Hand-over after visiting a toy brand that sells only through its own web shop.

They want a plush puppy that walks, barks and wags its tail, worked by a child of three or older from a bone-shaped handset on a cable. One button makes it walk; the other makes it bark and wag. They plan on 100,000 a year.

What they asked for:

- **Size:** dog no more than 210 mm long, 150 mm wide and 180 mm high. Handset within 125 x 65 x 30 mm, for small hands.
- **Mass:** 320 g at most for everything, cells included.
- **Cable:** at least 600 mm between dog and handset, so the child can walk behind.
- **Power:** 3 V from AA cells (up to 14.5 x 50.5 mm each), rated 1.2 W.
- **Performance on fresh cells:** at least 60 mm/s on wood or tile, without wandering off its line, and at least 1.5 barks a second.
- **Rough play:** a 70 N sideways tug at a paw, a 30 N thumb on a button and a 90 N pull on an eye or the nose. Children will also hold the dog still with a button pressed; that must neither break nor overheat it.
- **Safety:** nothing that comes loose may fit the 31.7 mm small-parts cylinder. The cells may be reached only with a tool.
- **Delivery:** it travels by parcel in a plain carton and must survive 0.8 m drops. The brand pays for every return, and nobody will repair a toy at this price.

Factory cost should stay under 5 US dollars, for a shop price of about 20.

The maker is a plastics moulder with its own sewing room. It has no line for circuit boards. Moulds that open in one straight line are routine there; every side slide has to be argued for.

# The design

## What a child does to it

Walking is the light duty. The hard cases come from hands. A 70 N tug acts about 4 mm above the floor, and a rear leg pivots 50 mm up, so the leg bends with 70 N x 46 mm = 3.2 N m. A held leg blocks the drive. A pulled eye or nose must stay on, because either would fit the small-parts cylinder.

## One motor for two tricks

Two motors, one per button, would be the simplest drive. A second 130-size motor adds 17 g, which the mass limit allows, but it also needs a third core in the cable. The 5 dollar aim decides for one reversible motor. A swing arm, an idler, its pin and a spring washer replace the second motor.

The idler rides on an arm about the second gear's shaft. The washer presses on it with about 0.7 N (1.4 N/mm x 0.5 mm) and brakes it, so the arm follows the second gear's rotation. One way the idler meets the walking train, the other way the barking train, 50 degrees apart.

The motor lies lengthwise and drives a crown gear. Set crosswise, its 36.5 mm from tail to shaft end would need a gearbox about 40 mm wide instead of 27 and, with the bark crank and tail arm beside it, a wider trunk.

Walking is geared 3 x 3 x 2.6 x 3 = 70:1, barking 3 x 3 x 2.6 x 2.4 = 56:1. From 7,500 rpm that gives 107 and 134 rpm. With 0.8 mN m at the motor and 60 % efficiency, the crankshaft gets 34 mN m and the bark crank 27. I estimate the needs at 20 and 12, still to be measured.

## Feet that lift, and feet that only rock

If all four legs only rocked, the soles would rub equally both ways and the dog would shuffle on the spot. Four cranked legs would need a second crankshaft geared to the first. So only the front pair is cranked.

Each front leg turns on a pin of 3 mm throw and slides on a fixed guide 15 mm above the crank. Its foot rises and falls 6 mm and sweeps about 24 mm. A link from the same crank pin reaches each rear leg above its post, so front and rear legs of one side swing opposite ways. Two sweeps a turn at 1.78 turns a second give 85 mm/s before slip.

The legs are ABS plates with a rim that keeps its full 11 mm depth past the pivot, where bending peaks. There the section modulus is about 98 mm³, so the tug gives 33 MPa.

## A bark without a circuit board

A sound chip and speaker would be small, but the maker cannot assemble boards. A blown LDPE bellows with a brass reed can be made and fitted by hand, and it barks in time with the tail.

An eccentric on the bark crank rocks a forked PA6 lever. This pulls on a wire that runs up through the neck and works a second lever against the bellows. On paper the stroke is 3.9 mm; I expect 2.1 mm after play and flex. Over a mean diameter of 25.5 mm that moves 1.1 ml.

Nothing latches the swing arm, so the opening bellows must not drive the crank ahead of the motor. The throw of 1.2 mm against radii of 10 and 1 mm locks at a friction of 1.2/11 = 0.11. Grease makes this a close call, and can take the friction lower. It has to be measured before release; if it falls short, the bark shaft needs a brake, which the model doesn't have.

The same crank has a pin of 2.4 mm throw, which swings a slotted arm and rocks the tail about 20 degrees each way. The tail's core is polypropylene with a blade 1 mm thick, which bends aside in a hand or a squashed carton.

## Weight low, cells out of the dog

Cells in the trunk would be useful ballast, but their door would have to open through the plush. They go into the handset, which takes 46 g out of the dog and costs it steadiness. To make up for that, the head shell is only as large as the barker needs, and the motor sits towards the rump.

The mass limit also speaks against moulding the full outline of the dog. The trunk shell is 104 x 57 x 48 mm with 1.5 mm walls; pile and stuffing make the rest of the shape.

## When the dog is held still

Stalled with a full 3 V at its terminals, the motor could put 4 x 70 x 0.6 = 168 mN m into the crankshaft. A sprung ratchet on the walk gear slips first: 7.6 N x 3.8 mm x tan 61° = 52 mN m.

The bark train has no clutch. In a stall, motor, fuse, cells and lead total 2.9 to 3.2 ohm, so about 1 A flows and trips the resettable fuse, which needs 0.8 A. The 0.7 m lead accounts for only 0.2 ohm.

## Two buttons, no controller

Each button works a bronze changeover leaf on one motor lead. At rest both leads lie on minus; a pressed button moves its own to plus. The two buttons therefore run the motor opposite ways, and both together do nothing. A button's pin bottoms through leaf and strip onto a moulded column, so a hard thumb does not strain the leaf.

## Moulds, wire and cloth

At 100,000 a year, moulds pay for every plastic piece but the bought washer that retains the door's screw. Shells, gearbox halves and legs are ABS, with bosses and bores along one opening direction. Gears are acetal, for running on steel and on each other. Only the eyes and nose need slides, for the barbs on their stems.

The steel shafts are cold-headed. The header forms the collars, the crankshaft's shoulders and its square ends, which set the leg cranks 180 degrees apart without milling. The plush is sewn from panels.

## Closing it up

Shafts, gears, clutch and motor drop into the right gearbox half from one side; the left half closes with three screws. Leg cranks, bark crank and rocker follow. The gearbox goes into the right body shell, then tail, head and knotted cable, then the left shell. Links and legs go on outside, under washer-head screws. The plush is drawn over and sewn shut last.

Only the cells can be serviced. Their door has a screw that stays in it.

## Against the brief

- **Size:** met. The dog is about 185 x 127 x 160 mm over nose, tail, ears and fur, within 210 x 150 x 180; the handset is 110 x 57 x 27 mm with its buttons, within 125 x 65 x 30.
- **Mass:** met, 274 g of the 320 allowed, cells included.
- **Cable:** met, about 0.7 m where 0.6 is asked.
- **Supply:** met, 3 V and a 1.2 W motor. The bay, 55.5 x 29.4 x 14.8 mm, takes two cells of 14.5 x 50.5 mm with their springs.
- **Pace:** to be tested; 85 mm/s less slip.
- **Keeping its line:** to be tested, and a weak spot. I estimate that a millimetre or so of forward shift in the dog's weight would make it veer. If samples do, the ridge of the front soles must move forward, or ballast go into the rump, for which the mass limit leaves 46 g.
- **Bark rate:** to be tested. The bellows makes 2.2 strokes a second, but the reed's gap must be tuned on first samples before each stroke is sure to sound.
- **70 N at a paw:** to be tested. The leg's 33 MPa is close to the roughly 40 MPa at which ABS yields, and the screw at a rear leg's pivot is pulled with 70 x 60.5/14.5 = 290 N. That screw's hold in its ABS post has still to be worked out, and a leg that whitens needs a thicker rim.
- **30 N on a button:** to be tested. A straight push puts 15 MPa on the 1.6 mm tip of its pin, but a thumb off the middle also bends the pin. That bending must be calculated first, and may call for a thicker pin.
- **90 N on eyes and nose:** to be tested. The barb sees about 17 MPa, but the cloth may tear first, and a child could choke on what comes off. So a woven patch 20 mm across is sewn behind the cloth at each of the three stems. It spreads the pull from the lock washer's edge, 38 mm round, to a seam about 55 mm long.
- **Held still:** missed while it barks, to be tested while it walks. In a jammed bark train, with a full 3 V at the motor, the second gear's pinion teeth would reach about 60 MPa, near the yield of acetal. Below about 2.6 V the fuse may not trip, and the stalled motor then makes up to 0.8² x 1.8 = 1.15 W of heat inside the plush. Before release, the bark gear needs a slip clutch with moulded spring arms inside its rim, as its neighbours leave no room for a coil spring like the walk gear's. The arms' thickness, their ramps and the slip torque have still to be worked out: the clutch must carry the 12 mN m that I estimate for the bark crank, yet slip even on nearly spent cells. The model doesn't have this clutch.
- **Cells behind a tool:** met as drawn, by the door's cross-recess screw; whether the door stays shut after a drop is to be tested.
- **Small parts:** to be tested together with the pulls, and with one on the bow, which is only sewn on.
- **0.8 m drops:** to be tested in the plain carton, which isn't designed yet.
- **Cost:** not costed; pieces, sewing and assembly must be added up against the 5 dollars before moulds are ordered. One motor, a two-core cable, no board, headed shafts and almost no slides serve it.

design.py (build123d, millimetres) builds the pieces and their assembly, and ends with product, the parts list, where each made piece names the folder of its shop programs. Its other words: bodies: what moves as one, the first standing still; joins: how the copies of a body hold; joints: a tree, each at 0 in the pose drawn; flexible: thin and springy; stops: copies that meet at the end of a range; loops: pins that close a linkage; couples: gears, screws, belts and cables; followers: pushed along until they touch; springs: their two ends; cables: drawn only; order: each copy with the way it comes from, and how far; show: about six seconds of the product at work; along: threaded on before the wire is fixed; pushed: stays until it is moved on; slings: cloth or cord fast to two bodies; bends: pressed aside as the other moves; in_place: wound, tied or threaded where it sits; yearly: how many are made in a year; spec: the ratings, loads, sizes and flows of such a product; turn: leaves its place by turning; drives: what moves each axis; balances: it walks, flies, swims or balances. Part 1 of 3:

FILE: design.py
"""Plush puppy that walks, barks and wags its tail, worked by cable from a bone-shaped handset.

One reversible motor drives both functions: a swing gear falls into the walking train one way and into the barking train the other.
The dog faces -x. The mechanism is drawn in side view (x rearward, y up) with its own z, called w, toward the dog's left.
"""
import functools
import math
import random

from build123d import *


# ---------------------------------------------------------------- mouldings and screws
WALL = 1.5
RIB = 1.1
DRAFT = 1.0
RIB_DRAFT = 0.6
LEAD = 0.3  # lead-in of bores and pins
PLAY = 0.2  # running fit between mouldings
PRESS = 0.08  # interference of acetal on steel
SCREW_D, SCREW_L, SCREW_PILOT, SCREW_CLEAR = 2.3, 8, 1.7, 2.6
BOSS_D, WELL_D, SPIGOT, SCREW_SEAT = 5, 5, 1, 3
LEG_SCREW_HEAD = 9

# ---------------------------------------------------------------- plush
# Rows: place along the part, two spans across it, fullness of the section (2 is an ellipse), widest line. Ends: depth of the dome at each end.
# The pile is 8 to 12 deep. On trunk and legs its backing is drawn tight over the shells, so they need no wadding; muzzle, crown and tail are stuffed.
PLUSH, BODY_PLUSH, SOLE_T = 0.9, 0.45, 1  # long pile on head, ears and tail, shorter on the body; cloth and pile are one sheet at the pile's tips
LOCK_HIGH, LOCK_WIDE, LOCK_STEP, TIP_STEPS = 0.9, 4.2, 6.0, (0, 1, 2, 3, 4, 5, 6, 7, 8, 10, 15)
TORSO = [(-58, -36, 36, 30, 90, 2.7, 57), (-30, -38, 38, 27, 97, 2.8, 57), (5, -38, 38, 27, 97, 2.8, 58), (38, -38, 38, 28, 98, 2.8, 61), (72, -36, 36, 32, 97, 2.7, 63)]
TORSO_ENDS = (16, 21)
HEAD = [(-97, -40, 40, 70, 126, 2.3, 95), (-78, -41, 41, 70, 133, 2.2, 96), (-68, -42, 42, 70, 145, 2.1, 101), (-54, -45, 45, 71, 153, 2.2, 108), (-38, -46, 46, 75, 157, 2.2, 113), (1, -44, 44, 80, 156, 2.2, 116)]
NOSE_Z = 108
FILLING_UNDER, FILLING_LOW = 4, (72, 73, 79, 89, 95, 95)  # depth of the filling under the pile's tips, and its underside at each row of the head
HEAD_ENDS = (13, 32, NOSE_Z)
TAIL = [(80, 42, 64, -11, 11, 2), (96, 40, 73, -17, 17, 2), (110, 42, 80, -19, 19, 2), (121, 43, 82, -19, 19, 2), (152, 42, 80, -18, 18, 2)]
TAIL_ENDS = (4, 22)
EAR = [(70, -30, 30, -60, -45, 2.3), (94, -30, 30, -61, -45, 2.3), (114, -27, 27, -58, -43, 2.3), (128, -22, 22, -54, -41, 2.3), (137, -17, 17, -48, -37.5, 2.3), (144, -13, 13, -40.5, -34.5, 2.3)]  # its outer half is the ear
EAR_ENDS, EAR_X, EAR_CURL, EAR_ROOT = (15, 2), -40, 120, 36.5
PAW_L, PAW_W, PAW_Y, PAW_DOME, PAW_UNDER = 44, 30, 33, 13, 3
SLEEVES = {
    "front left": (-37, (-55, -9), (-48, -3), (-45, -4), (-43, -7)),
    "front right": (-22, (-44, -1), (-42, -2), (-45, -4), (-43, -6)),
    "rear left": (50, (29, 75), (25, 72), (20, 69), (19, 66)),
    "rear right": (33, (13, 56), (17, 60), (18, 65), (19, 66)),
}
SLEEVE_Z, SLEEVE_Y, SLEEVE_DOME = (14, 27, 45, 88), ((18, 49), (17, 50), (14, 50), (11, 47)), 32
GIRTH_SEAM, TAIL_SEAM, NECK_SEAM = 11, 103, ((-112, 52), (0, 105))
SOLE_L, SOLE_W = 32, 22
EYE_D, EYE_HIGH, EYE_X, EYE_Z = 13, 4, -76, 115
NOSE_W, NOSE_H, NOSE_HIGH = 17, 14, 5
EYE_SINK, NOSE_SINK, NOSE_GROOVE = 0.4, 0.1, (0.7, 0.92)  # how far each presses into the plush; the groove's width, and its floor as a share of the nose
STEM_D, STEM_L, BARB, BARB_PITCH, BARBS, NOSE_KEEL = 4, 9.5, 0.5, 1.2, 4, (1.2, 5.5)
LOCK_WASHER_D, LOCK_WASHER_T, LOCK_WASHER_MOUTH, LOCK_WASHER_H, CLAMPED = 12, 1.2, 8.4, 5, 0.7  # the washer squeezes the plush to CLAMPED
STEM_PATCH_D, STEM_PATCH_T = 20, 0.4  # woven patch between plush and washer
BOW = [(0, 7, 4.2), (2, 7, 4.2), (3.8, 7, 3), (8, 15, 4.5), (14, 22, 5.5), (20.5, 24, 5)]  # under the ribbon, from the knot outward: place, width, height
BOW_END, BOW_PLEAT, BOW_SEAT_Z, RIBBON, RIBBON_RIBS = 3, 0.5, 0.3, 0.5, (1.6, 0.02)  # pitch of the grosgrain's ribs, and their height as a share of the loop's
BOW_AT, BOW_FACING, BOW_ALONG = (-45, -36, 145), (-0.1, -0.55, 0.85), (1, -0.1, 0)

# ---------------------------------------------------------------- gear train
MODULE, PRESSURE_ANGLE, THINNING, MESH_GAP = 0.5, 20, 0.02, 0.1
IDLER_THINNING = 0.12  # the idler has more backlash, to fall into mesh
MOTOR_TEETH, CROWN_TEETH, PINION_TEETH, SECOND_TEETH, IDLER_TEETH, BRANCH_TEETH, WALK_TEETH, BARK_TEETH = 8, 24, 10, 30, 14, 26, 30, 24
SHAFT_D, SHAFT_L, SHAFT_PLAY, HUB_D = 2, 20, 0.1, 4.4
CRANKSHAFT_D, CRANKSHAFT_L, CRANKSHAFT_MIDDLE, CRANK_HUB_D, SQUARE, SQUARE_L = 3, 44, 4, 6.2, 2.4, 8.2
BARK_SHAFT_END, BARK_COLLAR_D = 14.8, 3.2
THROW, SWING, BRANCH_REACH = 3, 50, 14
CROWN_W, SECOND_W, BRANCH_W = (-7.0, -4.1, -2.75, 0.5), (-6.6, -4.4, -0.8), (-3.0, -0.9, 4.8)  # faces of each cluster, right to left
IDLER_W, ARM_W, WALK_W, BARK_W = (-2.8, -0.6), (-0.6, 1.4, 3.4), (0.2, 4.5), (-0.4, 4.2, 5.2)
CROWN_R, IDLER_HEAD, IDLER_PIN_D, STOP_D = (5.7, 6.8), (4.6, 0.7), 3, 4.4
DRAG_WASHER, DRAG_GAP = (3.2, 5.5, 0.05, 0.05), 0.5  # bore, diameter, thickness, bite into the pin's head; free it stands 0.5 higher than its gap, and presses with 0.7 N
RATCHET_TEETH, RATCHET_R, RATCHET_HIGH, RATCHET_FLANK, CLUTCH_END, COLLAR_L = 6, (2.6, 5), 0.8, 40, 9.8, 2.5
CLUTCH_SPRING = dict(wire=0.55, outer=5.4, active_coils=4, free_length=11.3)
MOTOR_D, MOTOR_FLATS, MOTOR_L, MOTOR_SHAFT_L, MOTOR_NOSE, MOTOR_TAIL, MOTOR_BACK = 20, 15, 25, 9.5, (6, 1.6), (10, 2), 14  # 130 can motor
MOTOR_PINION_L, MOTOR_PINION_HUB, MOTOR_PINION_BORE, MOTOR_PINION_END, TERMINAL_W = 4, 2.5, 1.95, 0.8, 7
BOX_W = 13.5
BOX_OUTLINE = [(-34, 36, 8), (24.5, 36, 8), (43.3, 53.5, 5), (43.3, 74, 3), (-8.5, 74, 8), (-34, 55, 8)]
BOX_SCREWS, BOX_PEGS, BOX_PEG_D, CRADLE_X = [(-2.3, 40), (-14, 61), (30, 51.5)], [(-11, 42), (38.5, 63)], 3, (21, 36)

# ---------------------------------------------------------------- body and legs
BODY_W, BODY_EDGE = 24, 7
BODY_OUTLINE = [(-46, 33, 14), (58, 33, 16), (58, 90, 9), (-46, 90, 9)]
BODY_SCREWS = [(-38, 66), (2.5, 82), (19.5, 82), (46, 44)]
CRANK, CRANK_TURN = Vector(-24, 46), 20  # the left pin stands this far past the front, which puts the ridge of the front soles 6 ahead of their pivots
GUIDE_RISE, HIP_SPACING, HIP_Z, REAR_ARM = 15, 60, 50, 14.5
PIN_D, PIN_ROOT_D, SHOULDER_D, CRANK_DISC_D, CRANK_DISC_T, CRANK_FLANGE = 6, 7, 10, 14, 2.2, (16, 1)
LINK_W, LINK_BAR, LINK_EYE_D = (24.3, 26.8), 8, 11.5
LEG_W, LEG_PLATE, LEG_RIM, LEG_HIP, LEG_TOP, PAW_OUT = (27, 31), 2, 2, 8, 7.5, 38
HIP_PAD, HIP_PAD_D = (8.5, 250), 3  # distance and direction from the hip
FRONT_FOOT, REAR_FOOT = (-17, 5), (-9, 12)  # toe and heel

# ---------------------------------------------------------------- barker and tail
SKULL_W, SKULL_EDGE = 19.5, 8  # no larger than the barker needs: a heavy head would trip the dog
SKULL_OUTLINE = [(-62, 94, 14), (-9, 94, 10), (-9, 143, 10), (-62, 143, 17)]
SKULL_SCREWS, SOUND_HOLES = [(-49, 104), (-17, 135)], [(-53, 119), (-53, 124), (-53, 129)]
NECK_X, NECK_W, NECK_LUG = (-33, -12), 15, 2.5
LEVER, ROCKER = Vector(-17, 103), Vector(1, 59)
LEVER_ARM, LEVER_ARM_ANGLE, LEVER_NOSE, LEVER_NOSE_ANGLE, LEVER_NOSE_D, LEVER_NOSE_W, LEVER_HUB_W = 11, 190, 21, 88, 9, 7, 5
ROCKER_ARM, ROCKER_ARM_ANGLE, ROCKER_EYE_D, ROCKER_PRONG, PIVOT_HUB_D = 18, 192, 4.3, 3, 7
WIRE_D, WIRE_BEND, WIRE_STRAIGHT, WIRE_TOP_W, WIRE_HOOKS = 1.4, 2.2, 10, 5.5, (4, 8)
WIRE_KEEPER, KEEPER_W = 5.5, 6  # the rib in the head: how far under the lever's eye, and how wide
BARK_CRANK_W, BARK_THROW, BARK_PIN_D, BARK_HUB_D, BARK_HUB_W = (13.8, 16, 18.4), 2.4, 3.6, 4.2, 9.8
ECCENTRIC_D, ECCENTRIC_THROW = 20, 1.2
BELLOWS_D, BELLOWS_ROOT_D, BELLOWS_L, BELLOWS_FOLDS, BELLOWS_WALL, BELLOWS_NECK, BELLOWS_ANGLE = 32, 19, 19, 4, 0.4, (19, 4), 0
FOLD_PITCH, FOLD_R = 5, 0.6
BELLOWS_SPRING = dict(wire=0.6, outer=14, active_coils=4, free_length=26.5)
HOLDER_SOCKET_L, HOLDER_SPIGOT, HOLDER_PAD, HOLDER_GRIP = 3, (17, 3), (12.4, 0.8), 0.4  # the socket squeezes the neck of the bellows by the grip
PIPE_L, PIPE_D, WINDOW_DEEP = 11, 1.5, 1.2
REED_T, REED_ROOT, REED_TONGUE, REED_LAY, REED_LAP, REED_AT = 0.05, 3.8, (6, 2), 0.12, 0.4, -3.6  # a beating reed of about 770 Hz, which speaks at 6 to 11 ml a second
STUD_D, STUD_HEAD = 1.6, (3, 0.7)
TAIL_Z, TAIL_PIN_W, TAIL_PIN_D, TAIL_SHAFT_D, TAIL_RIB_X, TAIL_CORE_L, TAIL_BLADE = 81, 8.8, 2.5, 4, 39, 54, (5, 1)
YOKE_W, YOKE_HUB_END, YOKE_X, YOKE_KNEE, YOKE_BAR, YOKE_PRONG = (16.2, 18.2), 20.2, 29, 68, 6, (4, 1.5)
YOKE_PAD_D, YOKE_PAD_REACH, YOKE_PAD_Z = 2.2, 6, 78  # the tail arm's outer pads: one this far past the bark shaft, one at this height under the fork

# ---------------------------------------------------------------- handset, drawn face up with the buttons toward +x
BONE_L, BONE_LOBES, BONE_WAIST = 110, 57, 40
BONE_T, BONE_WALL = 24, 1.8
# A quarter of the bone from the waist to the notch: x, y, and how far in the edge rounds over
BONE = [(0, BONE_WAIST / 2, 5), (12, BONE_WAIST / 2, 5), (22, BONE_WAIST / 2, 5), (28, 20.8, 5.5), (33, 23.7, 7.5), (37.5, 27, 9), (43, BONE_LOBES / 2, 9.5), (49, 26.7, 9.5),
        (53.3, 21.5, 9), (BONE_L / 2, 14, 8), (54.3, 7, 7.5), (52.8, 2.2, 8), (52, 0, 8.5)]
LABEL_L, LABEL_W, LABEL_R, LABEL_X, LABEL_T = 58, 28.5, 3, -2, 0.2
BUTTON_D, BUTTON_X, BUTTON_PITCH, BUTTON_PROUD = 12, 42.5, 21, 3
BUTTON_FLANGE, BUTTON_FLANGE_Z, BUTTON_FREE, CONTACT_GAP = (14.4, 1), 6.8, 0.4, 1.3
BONE_SCREWS = [(x, y) for x in (-42, 42) for y in (-21.8, 21.8)]
CELL_D, CELL_L, CELL_PITCH, CELL_Z = 14.3, 50.3, 14.6, -3  # IEC R6 (AA) cells
BAY_X, BAY_W, BAY_WALL = (-36, 19.5), 29.4, 1.4  # for two IEC R6 cells
DOOR_T, DOOR_SCREW_X, DOOR_X, DOOR_TAB, DOOR_SEAT = 1.5, 26.5, (-39, 33), (2, 14), 2
RETAINER_BORE, RETAINER_D, RETAINER_T = 1.9, 4.5, 0.7
CONTACT_T, CONTACT_W, CONTACT_H, CONTACT_FOOT, CONTACT_STUD = 0.3, 9, 13, (5, 15), 10.8
CELL_SPRING = dict(wire=0.45, outer=4.8, active_coils=3, free_length=7.5)
LEAF_T, LEAF_W, LEAF_X, LEAF_Z, LEAF_STUDS = 0.2, 8, (21.7, 28.6, 48.5), 1.3, (23.6, 26.7)
LEAF_JOGGLE, LEAF_RISE, LEAF_BEND, LEAF_PRELOAD = (29.8, 25), 1, 0.6, 4
STRIP_T, STRIP_W, STRIP_L, STRIP_STUD_Y, MINUS_X, PLUS_X = 0.3, 3.8, 26, 3.5, 47.2, 42.2
FUSE_D, FUSE_T, FUSE_PITCH, FUSE_X, FUSE_LEAD = 7.6, 3, 5, -3.7, 10.5
HANDSET_AT, HANDSET_TURN, HANDSET_LEAN = (31, -144, 28.1), -43, 13
CORE_D = 1.3  # each core of the twin lead
KNOT_R, KNOT_X, KNOT_Z = 2.7, 39.1, -4.5

SIDE = Plane.XZ
LEFT, RIGHT = 1, -1


# ================================================================ places worked out from the sizes
def polar(radius, angle):
    return Vector(radius * math.cos(math.radians(angle)), radius * math.sin(math.radians(angle)))


def heading(start, end):
    return math.degrees(math.atan2(end.Y - start.Y, end.X - start.X))


def corner(a, b, opposite):
    """The angle of a triangle between its sides a and b."""
    return math.degrees(math.acos((a * a + b * b - opposite * opposite) / (2 * a * b)))


def spacing(teeth, mate):
    return MODULE * (teeth + mate) / 2 + MESH_GAP


def meshing(teeth, turn, mate, toward):
    """How far the mate is turned, which lies in the direction toward from a gear that stands at turn."""
    return toward + 180 + 180 / mate - (turn - toward) * teeth / mate


def slope(angle):
    return math.tan(math.radians(angle))


def on_side(at, w=0.0, turn=0.0):
    """The place of a piece of the mechanism: at in side view, w to the left, turned anticlockwise as seen from the left."""
    return SIDE.location * Pos(Vector(at)) * Pos(0, 0, w) * Rot(0, 0, turn)


def spot(at, w=0.0):
    return [at.X, -w, at.Y]


ARM_L = spacing(PINION_TEETH, IDLER_TEETH)
ARM_ANGLE = 270 - SWING / 2  # the idler hangs under the second gear, here on the walking side
BRANCH_SPREAD = SWING / 2 + corner(ARM_L, BRANCH_REACH, spacing(IDLER_TEETH, BRANCH_TEETH))
WALK_BRANCH = CRANK + polar(spacing(PINION_TEETH, WALK_TEETH), 20)
SECOND = WALK_BRANCH - polar(BRANCH_REACH, 270 - BRANCH_SPREAD)
BARK_BRANCH = SECOND + polar(BRANCH_REACH, 270 + BRANCH_SPREAD)
BARK = BARK_BRANCH + polar(spacing(PINION_TEETH, BARK_TEETH), -8)
CROWN = SECOND + polar(spacing(PINION_TEETH, SECOND_TEETH), 65)
IDLER = SECOND + polar(ARM_L, ARM_ANGLE)
MOTOR = CROWN + Vector(MOTOR_BACK, 0)
STOP_SPREAD = SWING / 2 + math.degrees(math.asin((HUB_D + STOP_D) / 2 / ARM_L))

CROWN_TURN = 180 / CROWN_TEETH
SECOND_TURN = meshing(PINION_TEETH, CROWN_TURN, SECOND_TEETH, heading(CROWN, SECOND))
IDLER_TURN = meshing(PINION_TEETH, SECOND_TURN, IDLER_TEETH, ARM_ANGLE)
WALK_BRANCH_TURN = meshing(IDLER_TEETH, IDLER_TURN, BRANCH_TEETH, heading(IDLER, WALK_BRANCH))
WALK_TURN = meshing(PINION_TEETH, WALK_BRANCH_TURN, WALK_TEETH, heading(WALK_BRANCH, CRANK))
BARK_BRANCH_TURN = meshing(IDLER_TEETH, meshing(PINION_TEETH, SECOND_TURN, IDLER_TEETH, ARM_ANGLE + SWING), BRANCH_TEETH, heading(SECOND + polar(ARM_L, ARM_ANGLE + SWING), BARK_BRANCH))
BARK_TURN = meshing(PINION_TEETH, BARK_BRANCH_TURN, BARK_TEETH, heading(BARK_BRANCH, BARK))
TO_BRANCH = CROWN_TEETH / MOTOR_TEETH * SECOND_TEETH / PINION_TEETH * BRANCH_TEETH / PINION_TEETH

GUIDE = CRANK + Vector(0, GUIDE_RISE)
HIP = Vector(CRANK.X + HIP_SPACING, HIP_Z)
LINK_L = (HIP + Vector(0, REAR_ARM) - CRANK).length
CRANK_PIN = {side: CRANK - side * polar(THROW, CRANK_TURN) for side in (LEFT, RIGHT)}
FRONT_TURN = {side: heading(pin, GUIDE) - 90 for side, pin in CRANK_PIN.items()}
REAR_TURN = {side: heading(HIP, pin) % 360 - corner(REAR_ARM, (HIP - pin).length, LINK_L) - 90 for side, pin in CRANK_PIN.items()}
REAR_PIN = {side: HIP + polar(REAR_ARM, 90 + turn) for side, turn in REAR_TURN.items()}
PIN_END = LEG_W[1] + LEAD
SQUARE_START = CRANKSHAFT_L / 2 - SQUARE_L
CLUTCH_FACE = WALK_W[1] + RATCHET_HIGH

BARK_PIN = BARK + polar(BARK_THROW, heading(BARK, ROCKER))
FORK_ANGLE = heading(ROCKER, BARK) - math.degrees(math.asin(ECCENTRIC_THROW / (BARK - ROCKER).length))  # the bellows is open
ECCENTRIC = BARK + polar(ECCENTRIC_THROW, FORK_ANGLE - 90)
ROCKER_EYE = ROCKER + polar(ROCKER_ARM, ROCKER_ARM_ANGLE)
LEVER_EYE = LEVER + polar(LEVER_ARM, LEVER_ARM_ANGLE)
WIRE_L, WIRE_W = (LEVER_EYE - ROCKER_EYE).length, BARK_CRANK_W[2] + WIRE_BEND - LEAD
BELLOWS_TOP = LEVER + polar(LEVER_NOSE, LEVER_NOSE_ANGLE) - polar(LEVER_NOSE_D / 2, BELLOWS_ANGLE)
BELLOWS_MOUTH = BELLOWS_TOP - polar(BELLOWS_L + BELLOWS_NECK[1], BELLOWS_ANGLE)
BELLOWS_SPRING_L = BELLOWS_L + BELLOWS_NECK[1] - BELLOWS_WALL
WALK_WEB, BARK_WEB = WALK_W[1] - 2, BARK_W[1] - 2
CLUTCH_SPRING_L = WALK_W[0] + CLUTCH_END - COLLAR_L
BODY_TOP, BODY_BACK = BODY_OUTLINE[2][1], BODY_OUTLINE[2][0]

FACE_Z = BONE_T / 2
DOOR_CUP = DOOR_SEAT + WALL + RETAINER_T
BAY_FLOOR = CELL_Z + CELL_D / 2 + PLAY
CELL_SPRING_L = BAY_X[1] - BAY_X[0] - CELL_L - 2 * CONTACT_T
LEAF_TOP = LEAF_Z + LEAF_RISE + LEAF_T
PLUS_Z = LEAF_Z + LEAF_RISE - CONTACT_GAP - STRIP_T
BUTTON_TRAVEL = BUTTON_FREE + CONTACT_GAP
BUTTON_Y = {"walk": BUTTON_PITCH / 2, "bark": -BUTTON_PITCH / 2}


# ================================================================ features that many pieces share
def turned(*points):
    """A body of revolution about z through points (radius, z)."""
    return Solid.revolve(Face(Wire.make_polygon([(r, 0, z) for r, z in points])), 360, Axis.Z)


def peg(d, root, tip, draft=RIB_DRAFT, lead=0.0):
    """A round peg, or the room of a blind hole: d across at its tip, thicker toward its root."""
    way = math.copysign(1, tip - root)
    end = [(d / 2, tip - way * lead), (d / 2 - lead, tip)] if lead else [(d / 2, tip)]
    return turned((0, root), (d / 2 + abs(tip - root) * slope(draft), root), *end, (0, tip))


def bore(d, mouth, end, draft=0.0):
    """The room of a hole with a lead-in at its mouth."""
    way = math.copysign(1, end - mouth)
    wide = d / 2 + abs(end - mouth) * slope(draft)
    return turned((0, mouth), (wide + LEAD, mouth), (wide, mouth + way * LEAD), (d / 2, end), (0, end))


def rounded(corners, inset=0.0):
    """A polygon of corners (x, y, radius)."""
    with BuildSketch() as outline:
        Polygon(*[c[:2] for c in corners], align=None)
        for x, y, radius in corners:
            if radius:
                fillet(outline.vertices().sort_by_distance((x, y, 0))[0], radius)
        if inset:
            offset(amount=-inset)
    face = outline.face()
    return face if face.normal_at().Z > 0 else -face


def oblong(x0, x1, y0, y1, radius=0.0):
    return rounded([(x0, y0, radius), (x1, y0, radius), (x1, y1, radius), (x0, y1, radius)])


def fin(outline, root, tip, draft=RIB_DRAFT):
    """A rib, or the room of a pocket, that has this outline at its tip and grows toward its root."""
    grown = outline.outer_wire().offset_2d(abs(tip - root) * slope(draft), kind=Kind.INTERSECTION)
    body = Solid.extrude_taper(Face(grown), (0, 0, abs(tip - root)), draft)
    return Pos(0, 0, root) * (body if tip > root else body.mirror(Plane.XY))


def tub(corners, depth, edge=0.0, inset=0.0):
    """The body of a half shell that stands on its rim at z = 0, or with inset the room inside it."""
    with BuildPart() as body:
        extrude(rounded(corners, inset), depth - inset, taper=DRAFT)
        if edge:
            fillet(body.faces().sort_by(Axis.Z)[-1].edges(), edge - inset)
    return body.part


def pillar(side, outside):
    """Where a screw joins two half shells: a well for the head on the left, a boss on the right whose end locates in the well's floor."""
    if side == LEFT:
        return peg(WELL_D + 2 * RIB, outside, 0)
    return peg(BOSS_D, outside, -SPIGOT, lead=LEAD)


def pillar_holes(side, outside):
    if side == LEFT:
        return [peg(WELL_D, outside, SCREW_SEAT), peg(SCREW_CLEAR, SCREW_SEAT, SPIGOT, 0), peg(BOSS_D + 0.1, 0, SPIGOT)]
    return [bore(SCREW_PILOT, -SPIGOT, SCREW_L, RIB_DRAFT), peg(SCREW_CLEAR, outside, SCREW_L)]


def square_section(d, across):
    """A round section with four flats."""
    with BuildSketch() as section:
        Circle(d / 2)
        Rectangle(across, across, mode=Mode.INTERSECT)
    return section.face()


def teeth(count, z, thinning=THINNING):
    """The outline of an involute gear, with a tooth on +x."""
    pitch = MODULE * count / 2
    base, tip, root = pitch * math.cos(math.radians(PRESSURE_ANGLE)), pitch + MODULE, pitch - 1.25 * MODULE
    involute = lambda r: math.tan(a := math.acos(min(base / r, 1))) - a
    half = lambda r: math.degrees((math.pi * MODULE / 2 - thinning) / (2 * pitch) + involute(pitch) - involute(r))
    flank, edges = (base, 0.6 * base + 0.4 * tip, tip), []
    for k in range(count):
        at = lambda r, way, tooth=k: polar(r, 360 * tooth / count + way * half(r))
        edges += [Edge.make_line(at(root, -1), at(base, -1)), Edge.make_three_point_arc(*(at(r, -1) for r in flank)), Edge.make_line(at(tip, -1), at(tip, 1)),
                  Edge.make_three_point_arc(*(at(r, 1) for r in flank[::-1])), Edge.make_line(at(base, 1), at(root, 1)), Edge.make_line(at(root, 1), at(root, -1, k + 1))]
    return Pos(0, 0, z) * Face(Wire(edges))


def stud(z, through, staked):
    """A stud that holds a strip of that thickness: with its staked head, or as moulded, with the same volume."""
    head_d, head_t = STUD_HEAD
    if staked:
        return turned((0, z), (STUD_D / 2, z), (STUD_D / 2, z + through), (head_d / 2, z + through), (head_d / 2, z + through + head_t), (0, z + through + head_t))
    return peg(STUD_D - 0.08, z, z + through + head_t * (head_d / STUD_D) ** 2, DRAFT)


def coil(spring, length):
    with BuildPart() as tube:
        with BuildSketch():
            Circle(spring["outer"] / 2)
            Circle(spring["outer"] / 2 - spring["wire"], mode=Mode.SUBTRACT)
        extrude(amount=length)
    return tube.part


# ================================================================ gearbox
def terminal_window():
    return fin(oblong(MOTOR.X + MOTOR_L - 0.5, MOTOR.X + MOTOR_L + 3, MOTOR.Y - MOTOR_TAIL[0] / 2 - PLAY, MOTOR.Y + MOTOR_TAIL[0] / 2 + PLAY), 0, TERMINAL_W + 1.5)


def make_gearbox(side):
    """Bores, teeth, eccentric and pivots are greased at assembly."""
    inside = BOX_W - WALL
    gear_faces = {LEFT: [CROWN_W[3], ARM_W[2], BRANCH_W[2], BRANCH_W[2]], RIGHT: [-CROWN_W[0] - PLAY / 2, -SECOND_W[0], -BRANCH_W[0], -BRANCH_W[0]]}[side]
    with BuildPart() as half:
        add(tub(BOX_OUTLINE, BOX_W))
        add(tub(BOX_OUTLINE, BOX_W, inset=WALL), mode=Mode.SUBTRACT)
        # a boss for each gear shaft, ending just short of the gear, and closer behind the crown, whose mesh it sets
        for at, face in zip((CROWN, SECOND, WALK_BRANCH, BARK_BRANCH), gear_faces):
            with Locations(at):
                add(peg(HUB_D, inside, face + PLAY))
                add(bore(SHAFT_D + SHAFT_PLAY / 2, face + PLAY, SHAFT_L / 2 + PLAY, RIB_DRAFT), mode=Mode.SUBTRACT)
        with Locations(CRANK):
            add(peg(CRANK_HUB_D, inside, CLUTCH_END + PLAY))
            add(bore(CRANKSHAFT_D + SHAFT_PLAY, CLUTCH_END + PLAY, BOX_W), mode=Mode.SUBTRACT)
        # motor cradle: two saddles, a wall for the nose bearing, and a window for the terminals
        top = BOX_OUTLINE[3][1] - WALL / 2
        for x in (MOTOR.X - RIB / 2 - PLAY, *CRADLE_X):
            add(fin(oblong(x - RIB / 2, x + RIB / 2, MOTOR.Y - MOTOR_FLATS / 2 - 1.4, top), inside, 0))
        with BuildSketch(Plane.YZ.offset(MOTOR.X)) as can:
            with Locations((MOTOR.Y, 0)):
                Circle(MOTOR_D / 2 + 0.03)
                Trapezoid(MOTOR_FLATS + 0.2, MOTOR_D, 90 - RIB_DRAFT, align=(Align.CENTER, Align.MIN), mode=Mode.INTERSECT)
        extrude(amount=MOTOR_L, mode=Mode.SUBTRACT)
        with BuildSketch(Plane.YZ.offset(MOTOR.X)):
            with Locations((MOTOR.Y, 0)):
                Circle((MOTOR_NOSE[0] + PLAY) / 2)
        extrude(amount=-2, mode=Mode.SUBTRACT)
        add(terminal_window(), mode=Mode.SUBTRACT)
        with Locations(*BOX_SCREWS):
            add(pillar(side, inside))
            add(pillar_holes(side, BOX_W), mode=Mode.SUBTRACT)
        with Locations(*BOX_PEGS):
            add(peg(BOX_PEG_D, BOX_W, BOX_W + 3, lead=LEAD))
        if side == LEFT:
            # stops of the swing arm, the left bearing of the bark shaft, and the stud of rocker and tail arm
            with Locations(*(SECOND + polar(ARM_L, 270 + way * STOP_SPREAD) for way in (-1, 1))):
                add(peg(STOP_D - 0.03, inside, ARM_W[0] + LEAD, DRAFT))
                add(peg(STOP_D - 2 * RIB, BOX_W, ARM_W[1], DRAFT), mode=Mode.SUBTRACT)
            with Locations(BARK):
                add([peg(HUB_D, inside, BARK_W[2] + PLAY), peg(BARK_HUB_D + PLAY + 2 * RIB, inside, BARK_HUB_W - PLAY - WALL)])
                add([bore(SHAFT_D + SHAFT_PLAY, BARK_W[2] + PLAY, BARK_HUB_W - PLAY, RIB_DRAFT), bore(BARK_HUB_D + PLAY, BOX_W, BARK_HUB_W - PLAY, RIB_DRAFT)], mode=Mode.SUBTRACT)
            with Locations(ROCKER):
                add(peg(BOX_PEG_D, BOX_W, BODY_W - WALL - PLAY, lead=LEAD))
        else:
            # the right bearing of the bark shaft, behind the branch gear
            with Locations(BARK):
                add(peg(HUB_D, inside, PLAY - BRANCH_W[0]))
                add(bore(SHAFT_D + SHAFT_PLAY / 2, PLAY - BRANCH_W[0], SHAFT_L / 2 + PLAY, RIB_DRAFT), mode=Mode.SUBTRACT)
            mirror(about=Plane.XY, mode=Mode.REPLACE)
    return half.part


def make_gearbox_left():
    return make_gearbox(LEFT)


def make_gearbox_right():
    return make_gearbox(RIGHT)


def make_motor():
    """130 can motor without its rotor; the shaft points along +z from the front face."""
    with BuildPart() as motor:
        with BuildSketch():
            Circle(MOTOR_D / 2)
            Rectangle(MOTOR_D, MOTOR_FLATS, mode=Mode.INTERSECT)
        extrude(amount=-MOTOR_L)
        add(peg(MOTOR_NOSE[0], 0, MOTOR_NOSE[1], 0))
        add(peg(MOTOR_TAIL[0], -MOTOR_L, -MOTOR_L - MOTOR_TAIL[1], 0))
        with Locations((TERMINAL_W, 0, -MOTOR_L - 2), (-TERMINAL_W, 0, -MOTOR_L - 2)):
            Box(0.4, 2.4, 4)
        add([peg(13, -2, 3 - MOTOR_L, 0), peg(SHAFT_D + 0.04, MOTOR_NOSE[1], -MOTOR_L - 1, 0)], mode=Mode.SUBTRACT)
    return motor.part


def make_motor_rotor():
    with BuildPart() as rotor:
        add(peg(SHAFT_D, -MOTOR_L - 0.8, MOTOR_SHAFT_L, 0, PLAY))
        add(peg(12.4, -5, -16, 0))
        add(peg(4, -2.1, 3.1 - MOTOR_L, 0))
    return rotor.part


def make_capacitor():
    """Ceramic disc, whose leads lie on the motor's terminals."""
    reach = TERMINAL_W - 0.2
    with BuildPart() as capacitor:
        add(peg(4.5, -1, 1, 0))
        fillet(capacitor.edges().filter_by(GeomType.CIRCLE), 0.8)
        with Locations((0, 0, 0.5)):
            Box(2 * reach, 0.5, 0.5)
    return capacitor.part


def make_motor_pinion():
    """Pressed on until the shaft meets the floor of its bore."""
    with BuildPart() as pinion:
        extrude(teeth(MOTOR_TEETH, 0), MOTOR_PINION_L + MOTOR_PINION_END)
        add(peg(MODULE * (MOTOR_TEETH + 2) + PLAY, 0, -MOTOR_PINION_HUB, 0))
        add(bore(MOTOR_PINION_BORE, -MOTOR_PINION_HUB, MOTOR_PINION_L), mode=Mode.SUBTRACT)
    return pinion.part


def crown_tooth():
    """A face tooth: a rack's tooth whose flanks lean more the further out they lie."""
    pitch, level, sections = MODULE * CROWN_TEETH / 2, -MODULE * MOTOR_TEETH / 2 - MESH_GAP, []
    for r in CROWN_R:
        lean = math.tan(math.acos(pitch * math.cos(math.radians(PRESSURE_ANGLE)) / r))
        half = lambda w: max(0.36 - 0.06 * (r - CROWN_R[0]) - (w - level) * lean, 0.11)
        tip = level + min(MODULE, 0.2 / lean)
        sections.append(Wire.make_polygon([(r, way * half(w), w) for way, w in ((-1, CROWN_W[2]), (1, CROWN_W[2]), (1, tip), (-1, tip))]))
    return Solid.make_loft(sections, ruled=True)


def make_crown_gear():
    with BuildPart() as gear:
        extrude(teeth(PINION_TEETH, CROWN_W[0]), CROWN_W[1] - CROWN_W[0])
        add(peg(2 * CROWN_R[1] + 0.1, CROWN_W[1], CROWN_W[2], 0))
        with PolarLocations(0, CROWN_TEETH):
            add(crown_tooth())
        add(peg(HUB_D, CROWN_W[2], CROWN_W[3]))
        add(bore(SHAFT_D + SHAFT_PLAY, CROWN_W[3], CROWN_W[0]), mode=Mode.SUBTRACT)
    return gear.part


def make_cluster(wheel, faces):
    """A wheel and a pinion in one, which run free on their shaft."""
    with BuildPart() as gear:
        extrude(teeth(wheel, faces[0]), faces[1] - faces[0])
        extrude(teeth(PINION_TEETH, faces[1]), faces[2] - faces[1])
        add(bore(SHAFT_D + SHAFT_PLAY, faces[0], faces[2]), mode=Mode.SUBTRACT)
    return gear.part


def make_second_gear():
    return make_cluster(SECOND_TEETH, SECOND_W)


def make_branch_gear():
    return make_cluster(BRANCH_TEETH, BRANCH_W)


def make_idler():
    with BuildPart() as gear:
        extrude(teeth(IDLER_TEETH, IDLER_W[0], IDLER_THINNING), IDLER_W[1] - IDLER_W[0])
        add(bore(IDLER_PIN_D + SHAFT_PLAY, IDLER_W[0], IDLER_W[1]), mode=Mode.SUBTRACT)
    return gear.part


def make_swing_arm():
    with BuildPart() as arm:
        with BuildSketch(Plane.XY.offset(ARM_W[0])):
            SlotCenterPoint((ARM_L / 2, 0), (ARM_L, 0), HUB_D)
        extrude(amount=ARM_W[1] - ARM_W[0])
        add(peg(HUB_D - 0.2, ARM_W[1], ARM_W[2]))
        add(bore(SHAFT_D + SHAFT_PLAY, ARM_W[0], ARM_W[2]), mode=Mode.SUBTRACT)
        with Locations((ARM_L, 0)):
            add(bore(SHAFT_D - PRESS, ARM_W[0], ARM_W[1]), mode=Mode.SUBTRACT)
    return arm.part


def idler_pin_profile():
    """Its shoulder seats on the swing arm, and so sets the gap of the drag washer."""
    under = IDLER_W[0] - DRAG_GAP
    (head_d, head_t), r = IDLER_HEAD, SHAFT_D / 2
    return [(0, under - head_t), (head_d / 2, under - head_t), (head_d / 2, under), (IDLER_PIN_D / 2, under), (IDLER_PIN_D / 2, ARM_W[0]), (r, ARM_W[0]),
            (r, ARM_W[1] - PLAY), (r - PLAY, ARM_W[1]), (0, ARM_W[1])]


def make_idler_pin():
    with BuildPart() as pin:
        add(turned(*idler_pin_profile()))
    return pin.part


def make_drag_washer():
    """A bowed washer, squeezed between the pin's head and the idler: it brakes the idler, so that the second gear carries the arm round with it."""
    bore_d, outer_d, thickness, squeeze = DRAG_WASHER
    with BuildPart() as washer:
        with BuildSketch(Plane.XZ):
            with BuildLine():
                for drop in (0, thickness):
                    ThreePointArc((-outer_d / 2, DRAG_GAP - drop), (0, thickness - squeeze - drop), (outer_d / 2, DRAG_GAP - drop))
                for way in (-1, 1):
                    Line((way * outer_d / 2, DRAG_GAP), (way * outer_d / 2, DRAG_GAP - thickness))
            make_face()
        extrude(amount=outer_d, both=True)
        with BuildSketch():
            Circle(outer_d / 2 - 0.01)
            Circle(bore_d / 2, mode=Mode.SUBTRACT)
        extrude(amount=2 * DRAG_GAP, both=True, mode=Mode.INTERSECT)
    return washer.part


def ratchet_tooth(z, way):
    """One tooth of the slip clutch, standing up (way 1) or hanging (way -1) from the face at z."""
    half, (inner, outer), sections = 90 / RATCHET_TEETH, RATCHET_R, []
    for rise in (0, RATCHET_HIGH - 0.1):
        grow = (RATCHET_HIGH / 2 - rise) * slope(RATCHET_FLANK) - 0.01
        sections.append(Wire.make_polygon([(x, hand * (x * slope(half) + grow / math.cos(math.radians(half))), z + way * rise) for x, hand in ((inner, -1), (outer - 0.4, -1), (outer - 0.4, 1), (inner, 1))]))
    return Solid.make_loft(sections, ruled=True)


def make_walk_gear():
    """Runs free on the crankshaft, and drives it through the ratchet."""
    with BuildPart() as gear:
        extrude(teeth(WALK_TEETH, WALK_W[0]), WALK_W[1] - WALK_W[0])
        with BuildPart(mode=Mode.SUBTRACT):  # cored out to a web
            add(peg(2 * RATCHET_R[1], WALK_W[0], WALK_WEB, DRAFT))
            add(peg(CRANK_HUB_D, WALK_WEB, WALK_W[0], DRAFT), mode=Mode.SUBTRACT)
        with PolarLocations(0, RATCHET_TEETH):
            add(ratchet_tooth(WALK_W[1], 1))
        add(bore(CRANKSHAFT_MIDDLE + SHAFT_PLAY, WALK_W[1], WALK_W[0]), mode=Mode.SUBTRACT)
    return gear.part


def make_clutch_hub():
    with BuildPart() as hub:
        add(peg(2 * RATCHET_R[1], CLUTCH_FACE, CLUTCH_FACE + WALL, 0))
        add(peg(CRANK_HUB_D, CLUTCH_FACE + WALL, CLUTCH_END))
        with PolarLocations(0, RATCHET_TEETH, 180 / RATCHET_TEETH):
            add(ratchet_tooth(CLUTCH_FACE, -1))
        add(bore(CRANKSHAFT_D - PRESS, CLUTCH_FACE, CLUTCH_END), mode=Mode.SUBTRACT)
    return hub.part


def make_spring_collar():
    with BuildPart() as collar:
        add(peg(CRANK_HUB_D, 0, COLLAR_L, 0))
        add(bore(CRANKSHAFT_D - PRESS, COLLAR_L, 0), mode=Mode.SUBTRACT)
    return collar.part


def make_clutch_spring():
    return coil(CLUTCH_SPRING, CLUTCH_SPRING_L)


def make_bark_gear():
    """Large enough for its shaft to pass the branch gear and reach the right half of the gearbox."""
    with BuildPart() as gear:
        extrude(teeth(BARK_TEETH, BARK_W[0]), BARK_W[1] - BARK_W[0])
        with BuildPart(mode=Mode.SUBTRACT):  # cored out to a web
            add(peg(MODULE * BARK_TEETH - 2 * (WALL + PLAY), BARK_W[0], BARK_WEB, DRAFT))
            add(peg(HUB_D, BARK_WEB, BARK_W[0], DRAFT), mode=Mode.SUBTRACT)
        add(bore(SHAFT_D - PRESS, BARK_W[1], BARK_W[0]), mode=Mode.SUBTRACT)
    return gear.part


def shaft_profile(d, start, end, collar=None):
    """collar: diameter, start and end of a thicker part, which hubs are pressed against."""
    middle = [(d / 2, collar[1]), (collar[0] / 2, collar[1]), (collar[0] / 2, collar[2]), (d / 2, collar[2])] if collar else []
    return [(0, start), (d / 2 - PLAY, start), (d / 2, start + PLAY), *middle, (d / 2, end - PLAY), (d / 2 - PLAY, end), (0, end)]


GEAR_SHAFT = shaft_profile(SHAFT_D, -SHAFT_L / 2, SHAFT_L / 2)
CRANKSHAFT = shaft_profile(CRANKSHAFT_D, -CRANKSHAFT_L / 2, CRANKSHAFT_L / 2, (CRANKSHAFT_MIDDLE, COLLAR_L - CLUTCH_END, CLUTCH_FACE))
BARK_SHAFT = shaft_profile(SHAFT_D, -SHAFT_L / 2, BARK_SHAFT_END, (BARK_COLLAR_D, *BARK_W[1:]))


def make_shaft(profile, squares=()):
    with BuildPart() as shaft:
        add(turned(*profile))
        for z in squares:
            with BuildSketch(Plane.XY.offset(z)):
                Circle(SQUARE)
                Rectangle(SQUARE, SQUARE, mode=Mode.SUBTRACT)
            extrude(amount=math.copysign(SQUARE_L, z), mode=Mode.SUBTRACT)
    return shaft.part


def make_gear_shaft():
    return make_shaft(GEAR_SHAFT)


def make_crankshaft():
    """Clutch hub and spring collar seat on the shoulders of its middle. Its square ends set the two cranks 180 degrees apart."""
    return make_shaft(CRANKSHAFT, (-SQUARE_START, SQUARE_START))


def make_bark_shaft():
    return make_shaft(BARK_SHAFT)


# ================================================================ body and legs
def body_openings():
    """The hole round the crank, and notches in the rim for the tail's shaft, the neck and the cable."""
    return [Pos(CRANK) * peg(CRANK_DISC_D + 2 * PLAY, BODY_W - 2 * WALL, BODY_W + 1),
            Solid.make_cylinder((TAIL_SHAFT_D + PLAY) / 2, BODY_BACK - TAIL_RIB_X + 3, Plane((TAIL_RIB_X - 2, TAIL_Z, 0), x_dir=(0, 0, -1), z_dir=(1, 0, 0))),
            fin(oblong(NECK_X[0] + 0.1, NECK_X[1] - 0.1, BODY_TOP - 3, BODY_TOP + 1), 0, NECK_W + 0.1, DRAFT),
            fin(oblong(GIRTH_SEAM - CORE_D / 2 - 0.1, GIRTH_SEAM + CORE_D / 2 + 0.1, BODY_TOP - 3, BODY_TOP + 1), 0, CORE_D + 0.1)]


def make_body(side):
    inside = BODY_W - WALL
    with BuildPart() as half:
        add(tub(BODY_OUTLINE, BODY_W, BODY_EDGE))
        add(tub(BODY_OUTLINE, BODY_W, BODY_EDGE, WALL), mode=Mode.SUBTRACT)
        with BuildPart(mode=Mode.PRIVATE) as fittings:
            with Locations(*BODY_SCREWS):
                add(pillar(side, BODY_W))
            with Locations(*BOX_PEGS):
                add(peg(BOX_PEG_D + 2 * RIB, BODY_W, BOX_W + 0.05))
                add(bore(BOX_PEG_D + 0.1, BOX_W + 0.05, inside, RIB_DRAFT), mode=Mode.SUBTRACT)
            # front bearing of the tail
            add(fin(oblong(TAIL_RIB_X - RIB / 2, TAIL_RIB_X + RIB / 2, TAIL_Z - 4.5, BODY_TOP), BODY_W, 0))
            if side == LEFT:  # takes the end of the gearbox's stud, and keeps rocker and tail arm on it
                with Locations(ROCKER):
                    add(peg(BOX_PEG_D + 2 * RIB + PLAY, BODY_W, YOKE_HUB_END + PLAY))
                    add(bore(BOX_PEG_D + PLAY, YOKE_HUB_END + PLAY, inside, RIB_DRAFT), mode=Mode.SUBTRACT)
                with Locations(Pos(ROCKER_EYE) * Rot(0, 0, heading(ROCKER_EYE, LEVER_EYE))):  # keeps the pull wire in the rocker's eye
                    add(fin(oblong(WIRE_BEND, WIRE_BEND + RIB, -4, 4), BODY_W, WIRE_W + WIRE_D / 2 + PLAY))
            add(tub(BODY_OUTLINE, BODY_W, BODY_EDGE, WALL / 2), mode=Mode.INTERSECT)
        add(fittings.part)
        with Locations(*BODY_SCREWS):
            add(pillar_holes(side, BODY_W), mode=Mode.SUBTRACT)
        # guide pin of the front leg and post of the rear leg
        with Locations(GUIDE, HIP):
            add(peg(SHOULDER_D, BODY_W, LEG_W[0] - PLAY))
            add(peg(PIN_D, LEG_W[0] - PLAY, PIN_END, 0, LEAD))
            add([peg(SHOULDER_D - 2 * WALL, inside, LEG_W[0] - PLAY - WALL), bore(SCREW_PILOT, PIN_END, inside)], mode=Mode.SUBTRACT)
        # the rear leg leans on this pad when its paw is pushed inward
        with Locations(HIP + polar(*HIP_PAD)):
            add(peg(HIP_PAD_D, BODY_W - WALL / 2, LEG_W[0] - PLAY))
        add(body_openings(), mode=Mode.SUBTRACT)
        if side == RIGHT:
            mirror(about=Plane.XY, mode=Mode.REPLACE)
    return half.part


def make_body_left():
    return make_body(LEFT)


def make_body_right():
    return make_body(RIGHT)


def make_leg_crank():
    """The body's wall catches its disc when the dog is pressed down, and its flange when a leg is pulled.
    70 N on a paw put 280 N on its pin: 42 MPa at the root, which is thicker under the link."""
    face, (flange_d, flange_t) = BODY_W, CRANK_FLANGE
    back = face - CRANK_DISC_T
    with BuildPart() as crank:
        add(peg(CRANK_HUB_D, back, SQUARE_START))
        add([peg(flange_d, back - flange_t, back, 0), peg(CRANK_DISC_D, back, face, 0)])
        with Locations((-THROW, 0)):
            add([peg(PIN_ROOT_D, face, LINK_W[1], 0, PLAY), peg(PIN_D, LINK_W[1], PIN_END, 0, LEAD)])
            add(bore(SCREW_PILOT, PIN_END, PIN_END - SCREW_L - 0.7), mode=Mode.SUBTRACT)
        extrude(Pos(0, 0, SQUARE_START) * square_section(CRANKSHAFT_D - PRESS / 2, SQUARE - PRESS / 2), SQUARE_L, mode=Mode.SUBTRACT)
        chamfer(crank.faces().sort_by(Axis.Z)[0].inner_wires()[0].edges(), PLAY)
    return crank.part


def make_side_link():
    """An eye for the crank pin at one end, a pin for the rear leg at the other."""
    with BuildPart() as link:
        with BuildSketch(Plane.XY.offset(LINK_W[0])):
            Circle(LINK_EYE_D / 2)
            with Locations((LINK_L, 0)):
                Circle(SHOULDER_D / 2)
            Rectangle(LINK_L, LINK_BAR, align=(Align.MIN, Align.CENTER))
        extrude(amount=LINK_W[1] - LINK_W[0])
        add(bore(PIN_ROOT_D + PLAY, LINK_W[0], LINK_W[1]), mode=Mode.SUBTRACT)
        with Locations((LINK_L, 0)):
            add(peg(PIN_D, LINK_W[1], PIN_END, 0, LEAD))
            add(peg(PIN_D - 2 * WALL, LINK_W[0], LEG_W[1] - 1), mode=Mode.SUBTRACT)
    return link.part


def leg_outline(poses, foot, top):
    """Side view of a leg about its pivot. poses: its turn and its pivot's height, with the leg forward and with it back; in each, one facet of the sole lies flat."""
    (toe, heel), (ahead, behind) = foot, sorted(poses)
    sole = lambda x, turn, high: (SOLE_T - high) / math.cos(math.radians(turn)) - x * slope(turn)
    apex, low = (sole(0, *behind) - sole(0, *ahead)) / (slope(behind[0]) - slope(ahead[0])), sole(toe, *behind)
    return [(toe, low, 3), (apex, sole(apex, *behind), 12), (heel, sole(heel, *ahead), 3), (5, -24, 20), (LEG_HIP + 0.5, -4, 20), (LEG_TOP, top, LEG_TOP - 0.5), (-LEG_TOP, top, LEG_TOP - 0.5),
            (-LEG_HIP - 0.5, -4, 20), (-5, low + 13, 4), (toe, low + 9, 3)]


FRONT_LEG = leg_outline([(FRONT_TURN[side], pin.Y) for side, pin in CRANK_PIN.items()], FRONT_FOOT, GUIDE_RISE + THROW + LEG_TOP)
REAR_LEG = leg_outline([(turn, HIP_Z) for turn in REAR_TURN.values()], REAR_FOOT, REAR_ARM + LEG_TOP)

def make_leg(side, outline, eyes):
    """eyes: (height, length of slot) of each pin's hole."""
    top, lean = max(y for _, y, _ in outline), (PAW_OUT - LEG_W[0]) * slope(RIB_DRAFT)
    with BuildPart() as leg:
        loft([Pos(0, 0, LEG_W[0]) * rounded(outline), Pos(0, 0, PAW_OUT) * rounded(outline, lean)], ruled=True)
        with BuildPart(mode=Mode.SUBTRACT):  # the plate stays thicker round the eyes
            loft([Pos(0, 0, w) * rounded(outline, inset) for w, inset in ((LEG_W[0] + LEG_PLATE, LEG_RIM + lean), (PAW_OUT, LEG_RIM))], ruled=True)
            with BuildSketch(Plane.XY.offset(LEG_W[0])):
                add(oblong(-2 * LEG_HIP, 2 * LEG_HIP, -PIN_D, top))
            extrude(amount=LEG_W[1] - LEG_W[0], mode=Mode.SUBTRACT)
        with BuildSketch(Plane.YZ):
            Polygon((PIN_D, PAW_OUT), (top + 1, LEG_W[1] + 1), (top + 1, PAW_OUT), align=None)
        extrude(amount=20, both=True, mode=Mode.SUBTRACT)
        for y, long in eyes:
            with BuildSketch(Plane.XY.offset(LEG_W[0])):
                with Locations((0, y)):
                    SlotOverall(PIN_D + PLAY + long, PIN_D + PLAY, rotation=90) if long else Circle((PIN_D + PLAY) / 2)
            extrude(amount=LEG_W[1] - LEG_W[0] + 1, taper=-DRAFT, mode=Mode.SUBTRACT)
        chamfer([e for wire in leg.faces().sort_by(Axis.Z)[0].inner_wires() for e in wire.edges()], LEAD)
        if side == RIGHT:
            mirror(about=Plane.XY, mode=Mode.REPLACE)
    return leg.part


def make_front_leg(side):
    return make_leg(side, FRONT_LEG, [(0, 0), (GUIDE_RISE, 2 * THROW + 0.6)])


def make_rear_leg(side):
    return make_leg(side, REAR_LEG, [(0, 0), (REAR_ARM, 0)])


def make_front_left_leg():
    return make_front_leg(LEFT)


def make_front_right_leg():
    return make_front_leg(RIGHT)


def make_rear_left_leg():
    return make_rear_leg(LEFT)


def make_rear_right_leg():
    return make_rear_leg(RIGHT)


def make_tapping_screw(d, length, head_d, flange_d=0.0):
    """Pan-head screw for plastics with a cross recess, and with flange_d a washer head."""
    flange = 0.5 if flange_d else 0
    high = flange + 0.8 * d
    with BuildPart() as screw:
        add(turned((0, -length), (0.1 * d, -length), (d / 2, 0.8 * d - length), (d / 2, 0), (head_d / 2, 0), (head_d / 2, high), (0, high)))
        fillet(screw.edges().filter_by(GeomType.CIRCLE).sort_by(Axis.Z)[-1], 0.35 * d)
        if flange_d:
            add(peg(flange_d, 0, flange, 0))
        with BuildSketch(Plane.XY.offset(high)):
            Rectangle(d, 0.25 * d)
            Rectangle(0.25 * d, d)
        extrude(amount=-0.5 * d, mode=Mode.SUBTRACT)
    return screw.part


def make_screw():
    return make_tapping_screw(SCREW_D, SCREW_L, 4.4)


def make_leg_screw():
    return make_tapping_screw(SCREW_D, SCREW_L, 4.4, LEG_SCREW_HEAD)


# ================================================================ barker
def neck(inset=0.0):
    bottom = BODY_TOP - WALL - 2 * PLAY - WALL
    return Solid.extrude_taper(oblong(NECK_X[0] + inset, NECK_X[1] - inset, bottom - inset, LEVER.Y - 2 - inset), (0, 0, NECK_W - inset), DRAFT)


def skull(inset=0.0):
    """Half of the head shell's body with its neck, or the room inside."""
    with BuildPart() as body:
        add([tub(SKULL_OUTLINE, SKULL_W, SKULL_EDGE, inset), neck(inset)])
    return body.part


def sound_holes():
    return [Pos(at) * peg(3, SKULL_W / 2, SKULL_W + 1, DRAFT) for at in SOUND_HOLES]


def make_head(side):
    neck_end = BODY_TOP - WALL - 2 * PLAY
    with BuildPart() as half:
        add(skull())
        # lugs above and below the body's wall key the head into the body
        for low in (neck_end - WALL + 0.3, BODY_TOP + 0.05):
            extrude(oblong(NECK_X[0] - NECK_LUG, NECK_X[1] + NECK_LUG, low, low + WALL), NECK_W - 3, taper=RIB_DRAFT)
        add(skull(WALL), mode=Mode.SUBTRACT)
        with BuildPart(mode=Mode.PRIVATE) as fittings:
            with Locations(*SKULL_SCREWS):
                add(pillar(side, SKULL_W))
            with Locations(LEVER):
                add(peg(HUB_D, SKULL_W, LEVER_HUB_W + PLAY))
                add(bore(SHAFT_D + SHAFT_PLAY / 2, LEVER_HUB_W + PLAY, SHAFT_L / 2 + PLAY), mode=Mode.SUBTRACT)
            # ring seat of the bellows
            seat = Pos(BELLOWS_MOUTH - polar(WALL + 0.1, BELLOWS_ANGLE)) * Rot(0, 0, BELLOWS_ANGLE)
            add(seat * fin(oblong(-RIB, 0, -12, 12), SKULL_W, 0))
            add(seat * Solid.make_cylinder((HOLDER_SPIGOT[0] + PLAY) / 2, 4, Plane.YZ.offset(-3)), mode=Mode.SUBTRACT)
            if side == LEFT:  # keeps the pull wire in the lever's eye
                with Locations(Pos(LEVER_EYE) * Rot(0, 0, heading(ROCKER_EYE, LEVER_EYE))):
                    add(fin(oblong(-WIRE_KEEPER - RIB, -WIRE_KEEPER, -KEEPER_W / 2, KEEPER_W / 2), SKULL_W, WIRE_TOP_W + WIRE_D / 2 + PLAY))
            add(skull(WALL / 2).fuse(Solid.make_box(50, 44, SPIGOT, Plane((-60, 97, -SPIGOT)))), mode=Mode.INTERSECT)
        add(fittings.part)
        with Locations(*SKULL_SCREWS):
            add(pillar_holes(side, SKULL_W), mode=Mode.SUBTRACT)
        with Locations(LEVER):
            add(peg(SHAFT_D + 0.2, SKULL_W, SHAFT_L / 2 + PLAY + WALL), mode=Mode.SUBTRACT)
        add(sound_holes(), mode=Mode.SUBTRACT)
        if side == RIGHT:
            mirror(about=Plane.XY, mode=Mode.REPLACE)
    return half.part


def make_head_left():
    return make_head(LEFT)


def make_head_right():
    return make_head(RIGHT)


def make_bark_crank():
    """Its rim is the eccentric that squeezes the bellows. 
     Its pin works the tail arm, and its hub is pressed onto the knurl of the shaft as far as the floor of its bore."""
    start, face, end = BARK_CRANK_W
    with BuildPart() as crank:
        with Locations(ECCENTRIC - BARK):
            add(peg(ECCENTRIC_D, start, face, 0, PLAY))
        add(peg(BARK_HUB_D - 0.1, start, BARK_HUB_W, lead=PLAY))
        with Locations(BARK_PIN - BARK):
            add(peg(BARK_PIN_D, face, end, 0, PLAY))
        add(bore(SHAFT_D - PRESS, BARK_HUB_W, BARK_SHAFT_END), mode=Mode.SUBTRACT)
    return crank.part


def make_bark_rocker():
    """Its fork straddles the eccentric, and its other end pulls the wire. The upper prong does the work, and is braced from the hub."""
    (start, face, end), eye = BARK_CRANK_W, ROCKER_EYE - ROCKER
    reach, gap = (BARK - ROCKER).length, ECCENTRIC_D + LEAD
    root, tip, back = reach - ECCENTRIC_THROW - LEAD, reach + ECCENTRIC_THROW + WALL, gap / 2 + ROCKER_PRONG
    with BuildPart() as rocker:
        with BuildSketch(Plane.XY.offset(start).rotated((0, 0, FORK_ANGLE))):
            add(rounded([(0, PIVOT_HUB_D / 2, 0), (0, -PIVOT_HUB_D / 2, 0), (root, -gap / 2, 0), (root, back, 0), (root - gap / 2, back, PIVOT_HUB_D)]))
            with Locations((root + gap / 2, 0)):
                SlotCenterToCenter(gap, gap + 2 * ROCKER_PRONG)
                SlotCenterToCenter(gap, gap, mode=Mode.SUBTRACT)
            add(oblong(0, tip, -back - PLAY, back + PLAY, ROCKER_PRONG - PLAY), mode=Mode.INTERSECT)
        with BuildSketch(Plane.XY.offset(start)):
            SlotCenterPoint(eye / 2, eye, PIVOT_HUB_D)
        extrude(amount=face - start)
        add(bore(BOX_PEG_D + LEAD, start, face), mode=Mode.SUBTRACT)
        with Locations(eye):
            add(peg(ROCKER_EYE_D, face, end))
            add(bore(WIRE_D + 0.15, end, start), mode=Mode.SUBTRACT)
    return rocker.part


def wire_corners():
    """The pull wire from its hook in the rocker to its hook in the lever; it steps inward to pass through the neck, and at each end runs straight under a rib."""
    return [(0, 0, BARK_CRANK_W[2] - WIRE_HOOKS[0]), (0, 0, WIRE_W), (WIRE_STRAIGHT, 0, WIRE_W),
            (WIRE_L - WIRE_STRAIGHT, 0, WIRE_TOP_W), (WIRE_L, 0, WIRE_TOP_W), (WIRE_L, 0, WIRE_TOP_W - WIRE_BEND - WIRE_HOOKS[1])]


def make_pull_wire():
    corners = wire_corners()
    with BuildPart() as wire:
        with BuildLine() as path:
            FilletPolyline(*corners, radius=WIRE_BEND)
        with BuildSketch(Plane.XY.offset(corners[0][2])):
            Circle(WIRE_D / 2)
        sweep(path=path.wire())
    return wire.part


def make_bark_lever():
    eye, nose = polar(LEVER_ARM, LEVER_ARM_ANGLE), polar(LEVER_NOSE, LEVER_NOSE_ANGLE)
    with BuildPart() as lever:
        with BuildSketch():
            for end in (eye, nose):
                SlotCenterPoint(end / 2, end, 3.5)
        extrude(amount=WALL, both=True)
        for at, d, w in ((Vector(), BOSS_D, LEVER_HUB_W), (eye, HUB_D, 3), (nose, LEVER_NOSE_D - 0.25, LEVER_NOSE_W)):
            with Locations(at):
                add([peg(d, 0, way * w, DRAFT) for way in (1, -1)])
        add(bore(SHAFT_D + SHAFT_PLAY, -LEVER_HUB_W, LEVER_HUB_W), mode=Mode.SUBTRACT)
        with Locations(eye):
            add(bore(WIRE_D + 0.15, 3, -3), mode=Mode.SUBTRACT)
        with Locations(nose):
            add([peg(LEVER_NOSE_D - 2 * WALL, way * LEVER_NOSE_W, 0, DRAFT) for way in (1, -1)], mode=Mode.SUBTRACT)
    return lever.part
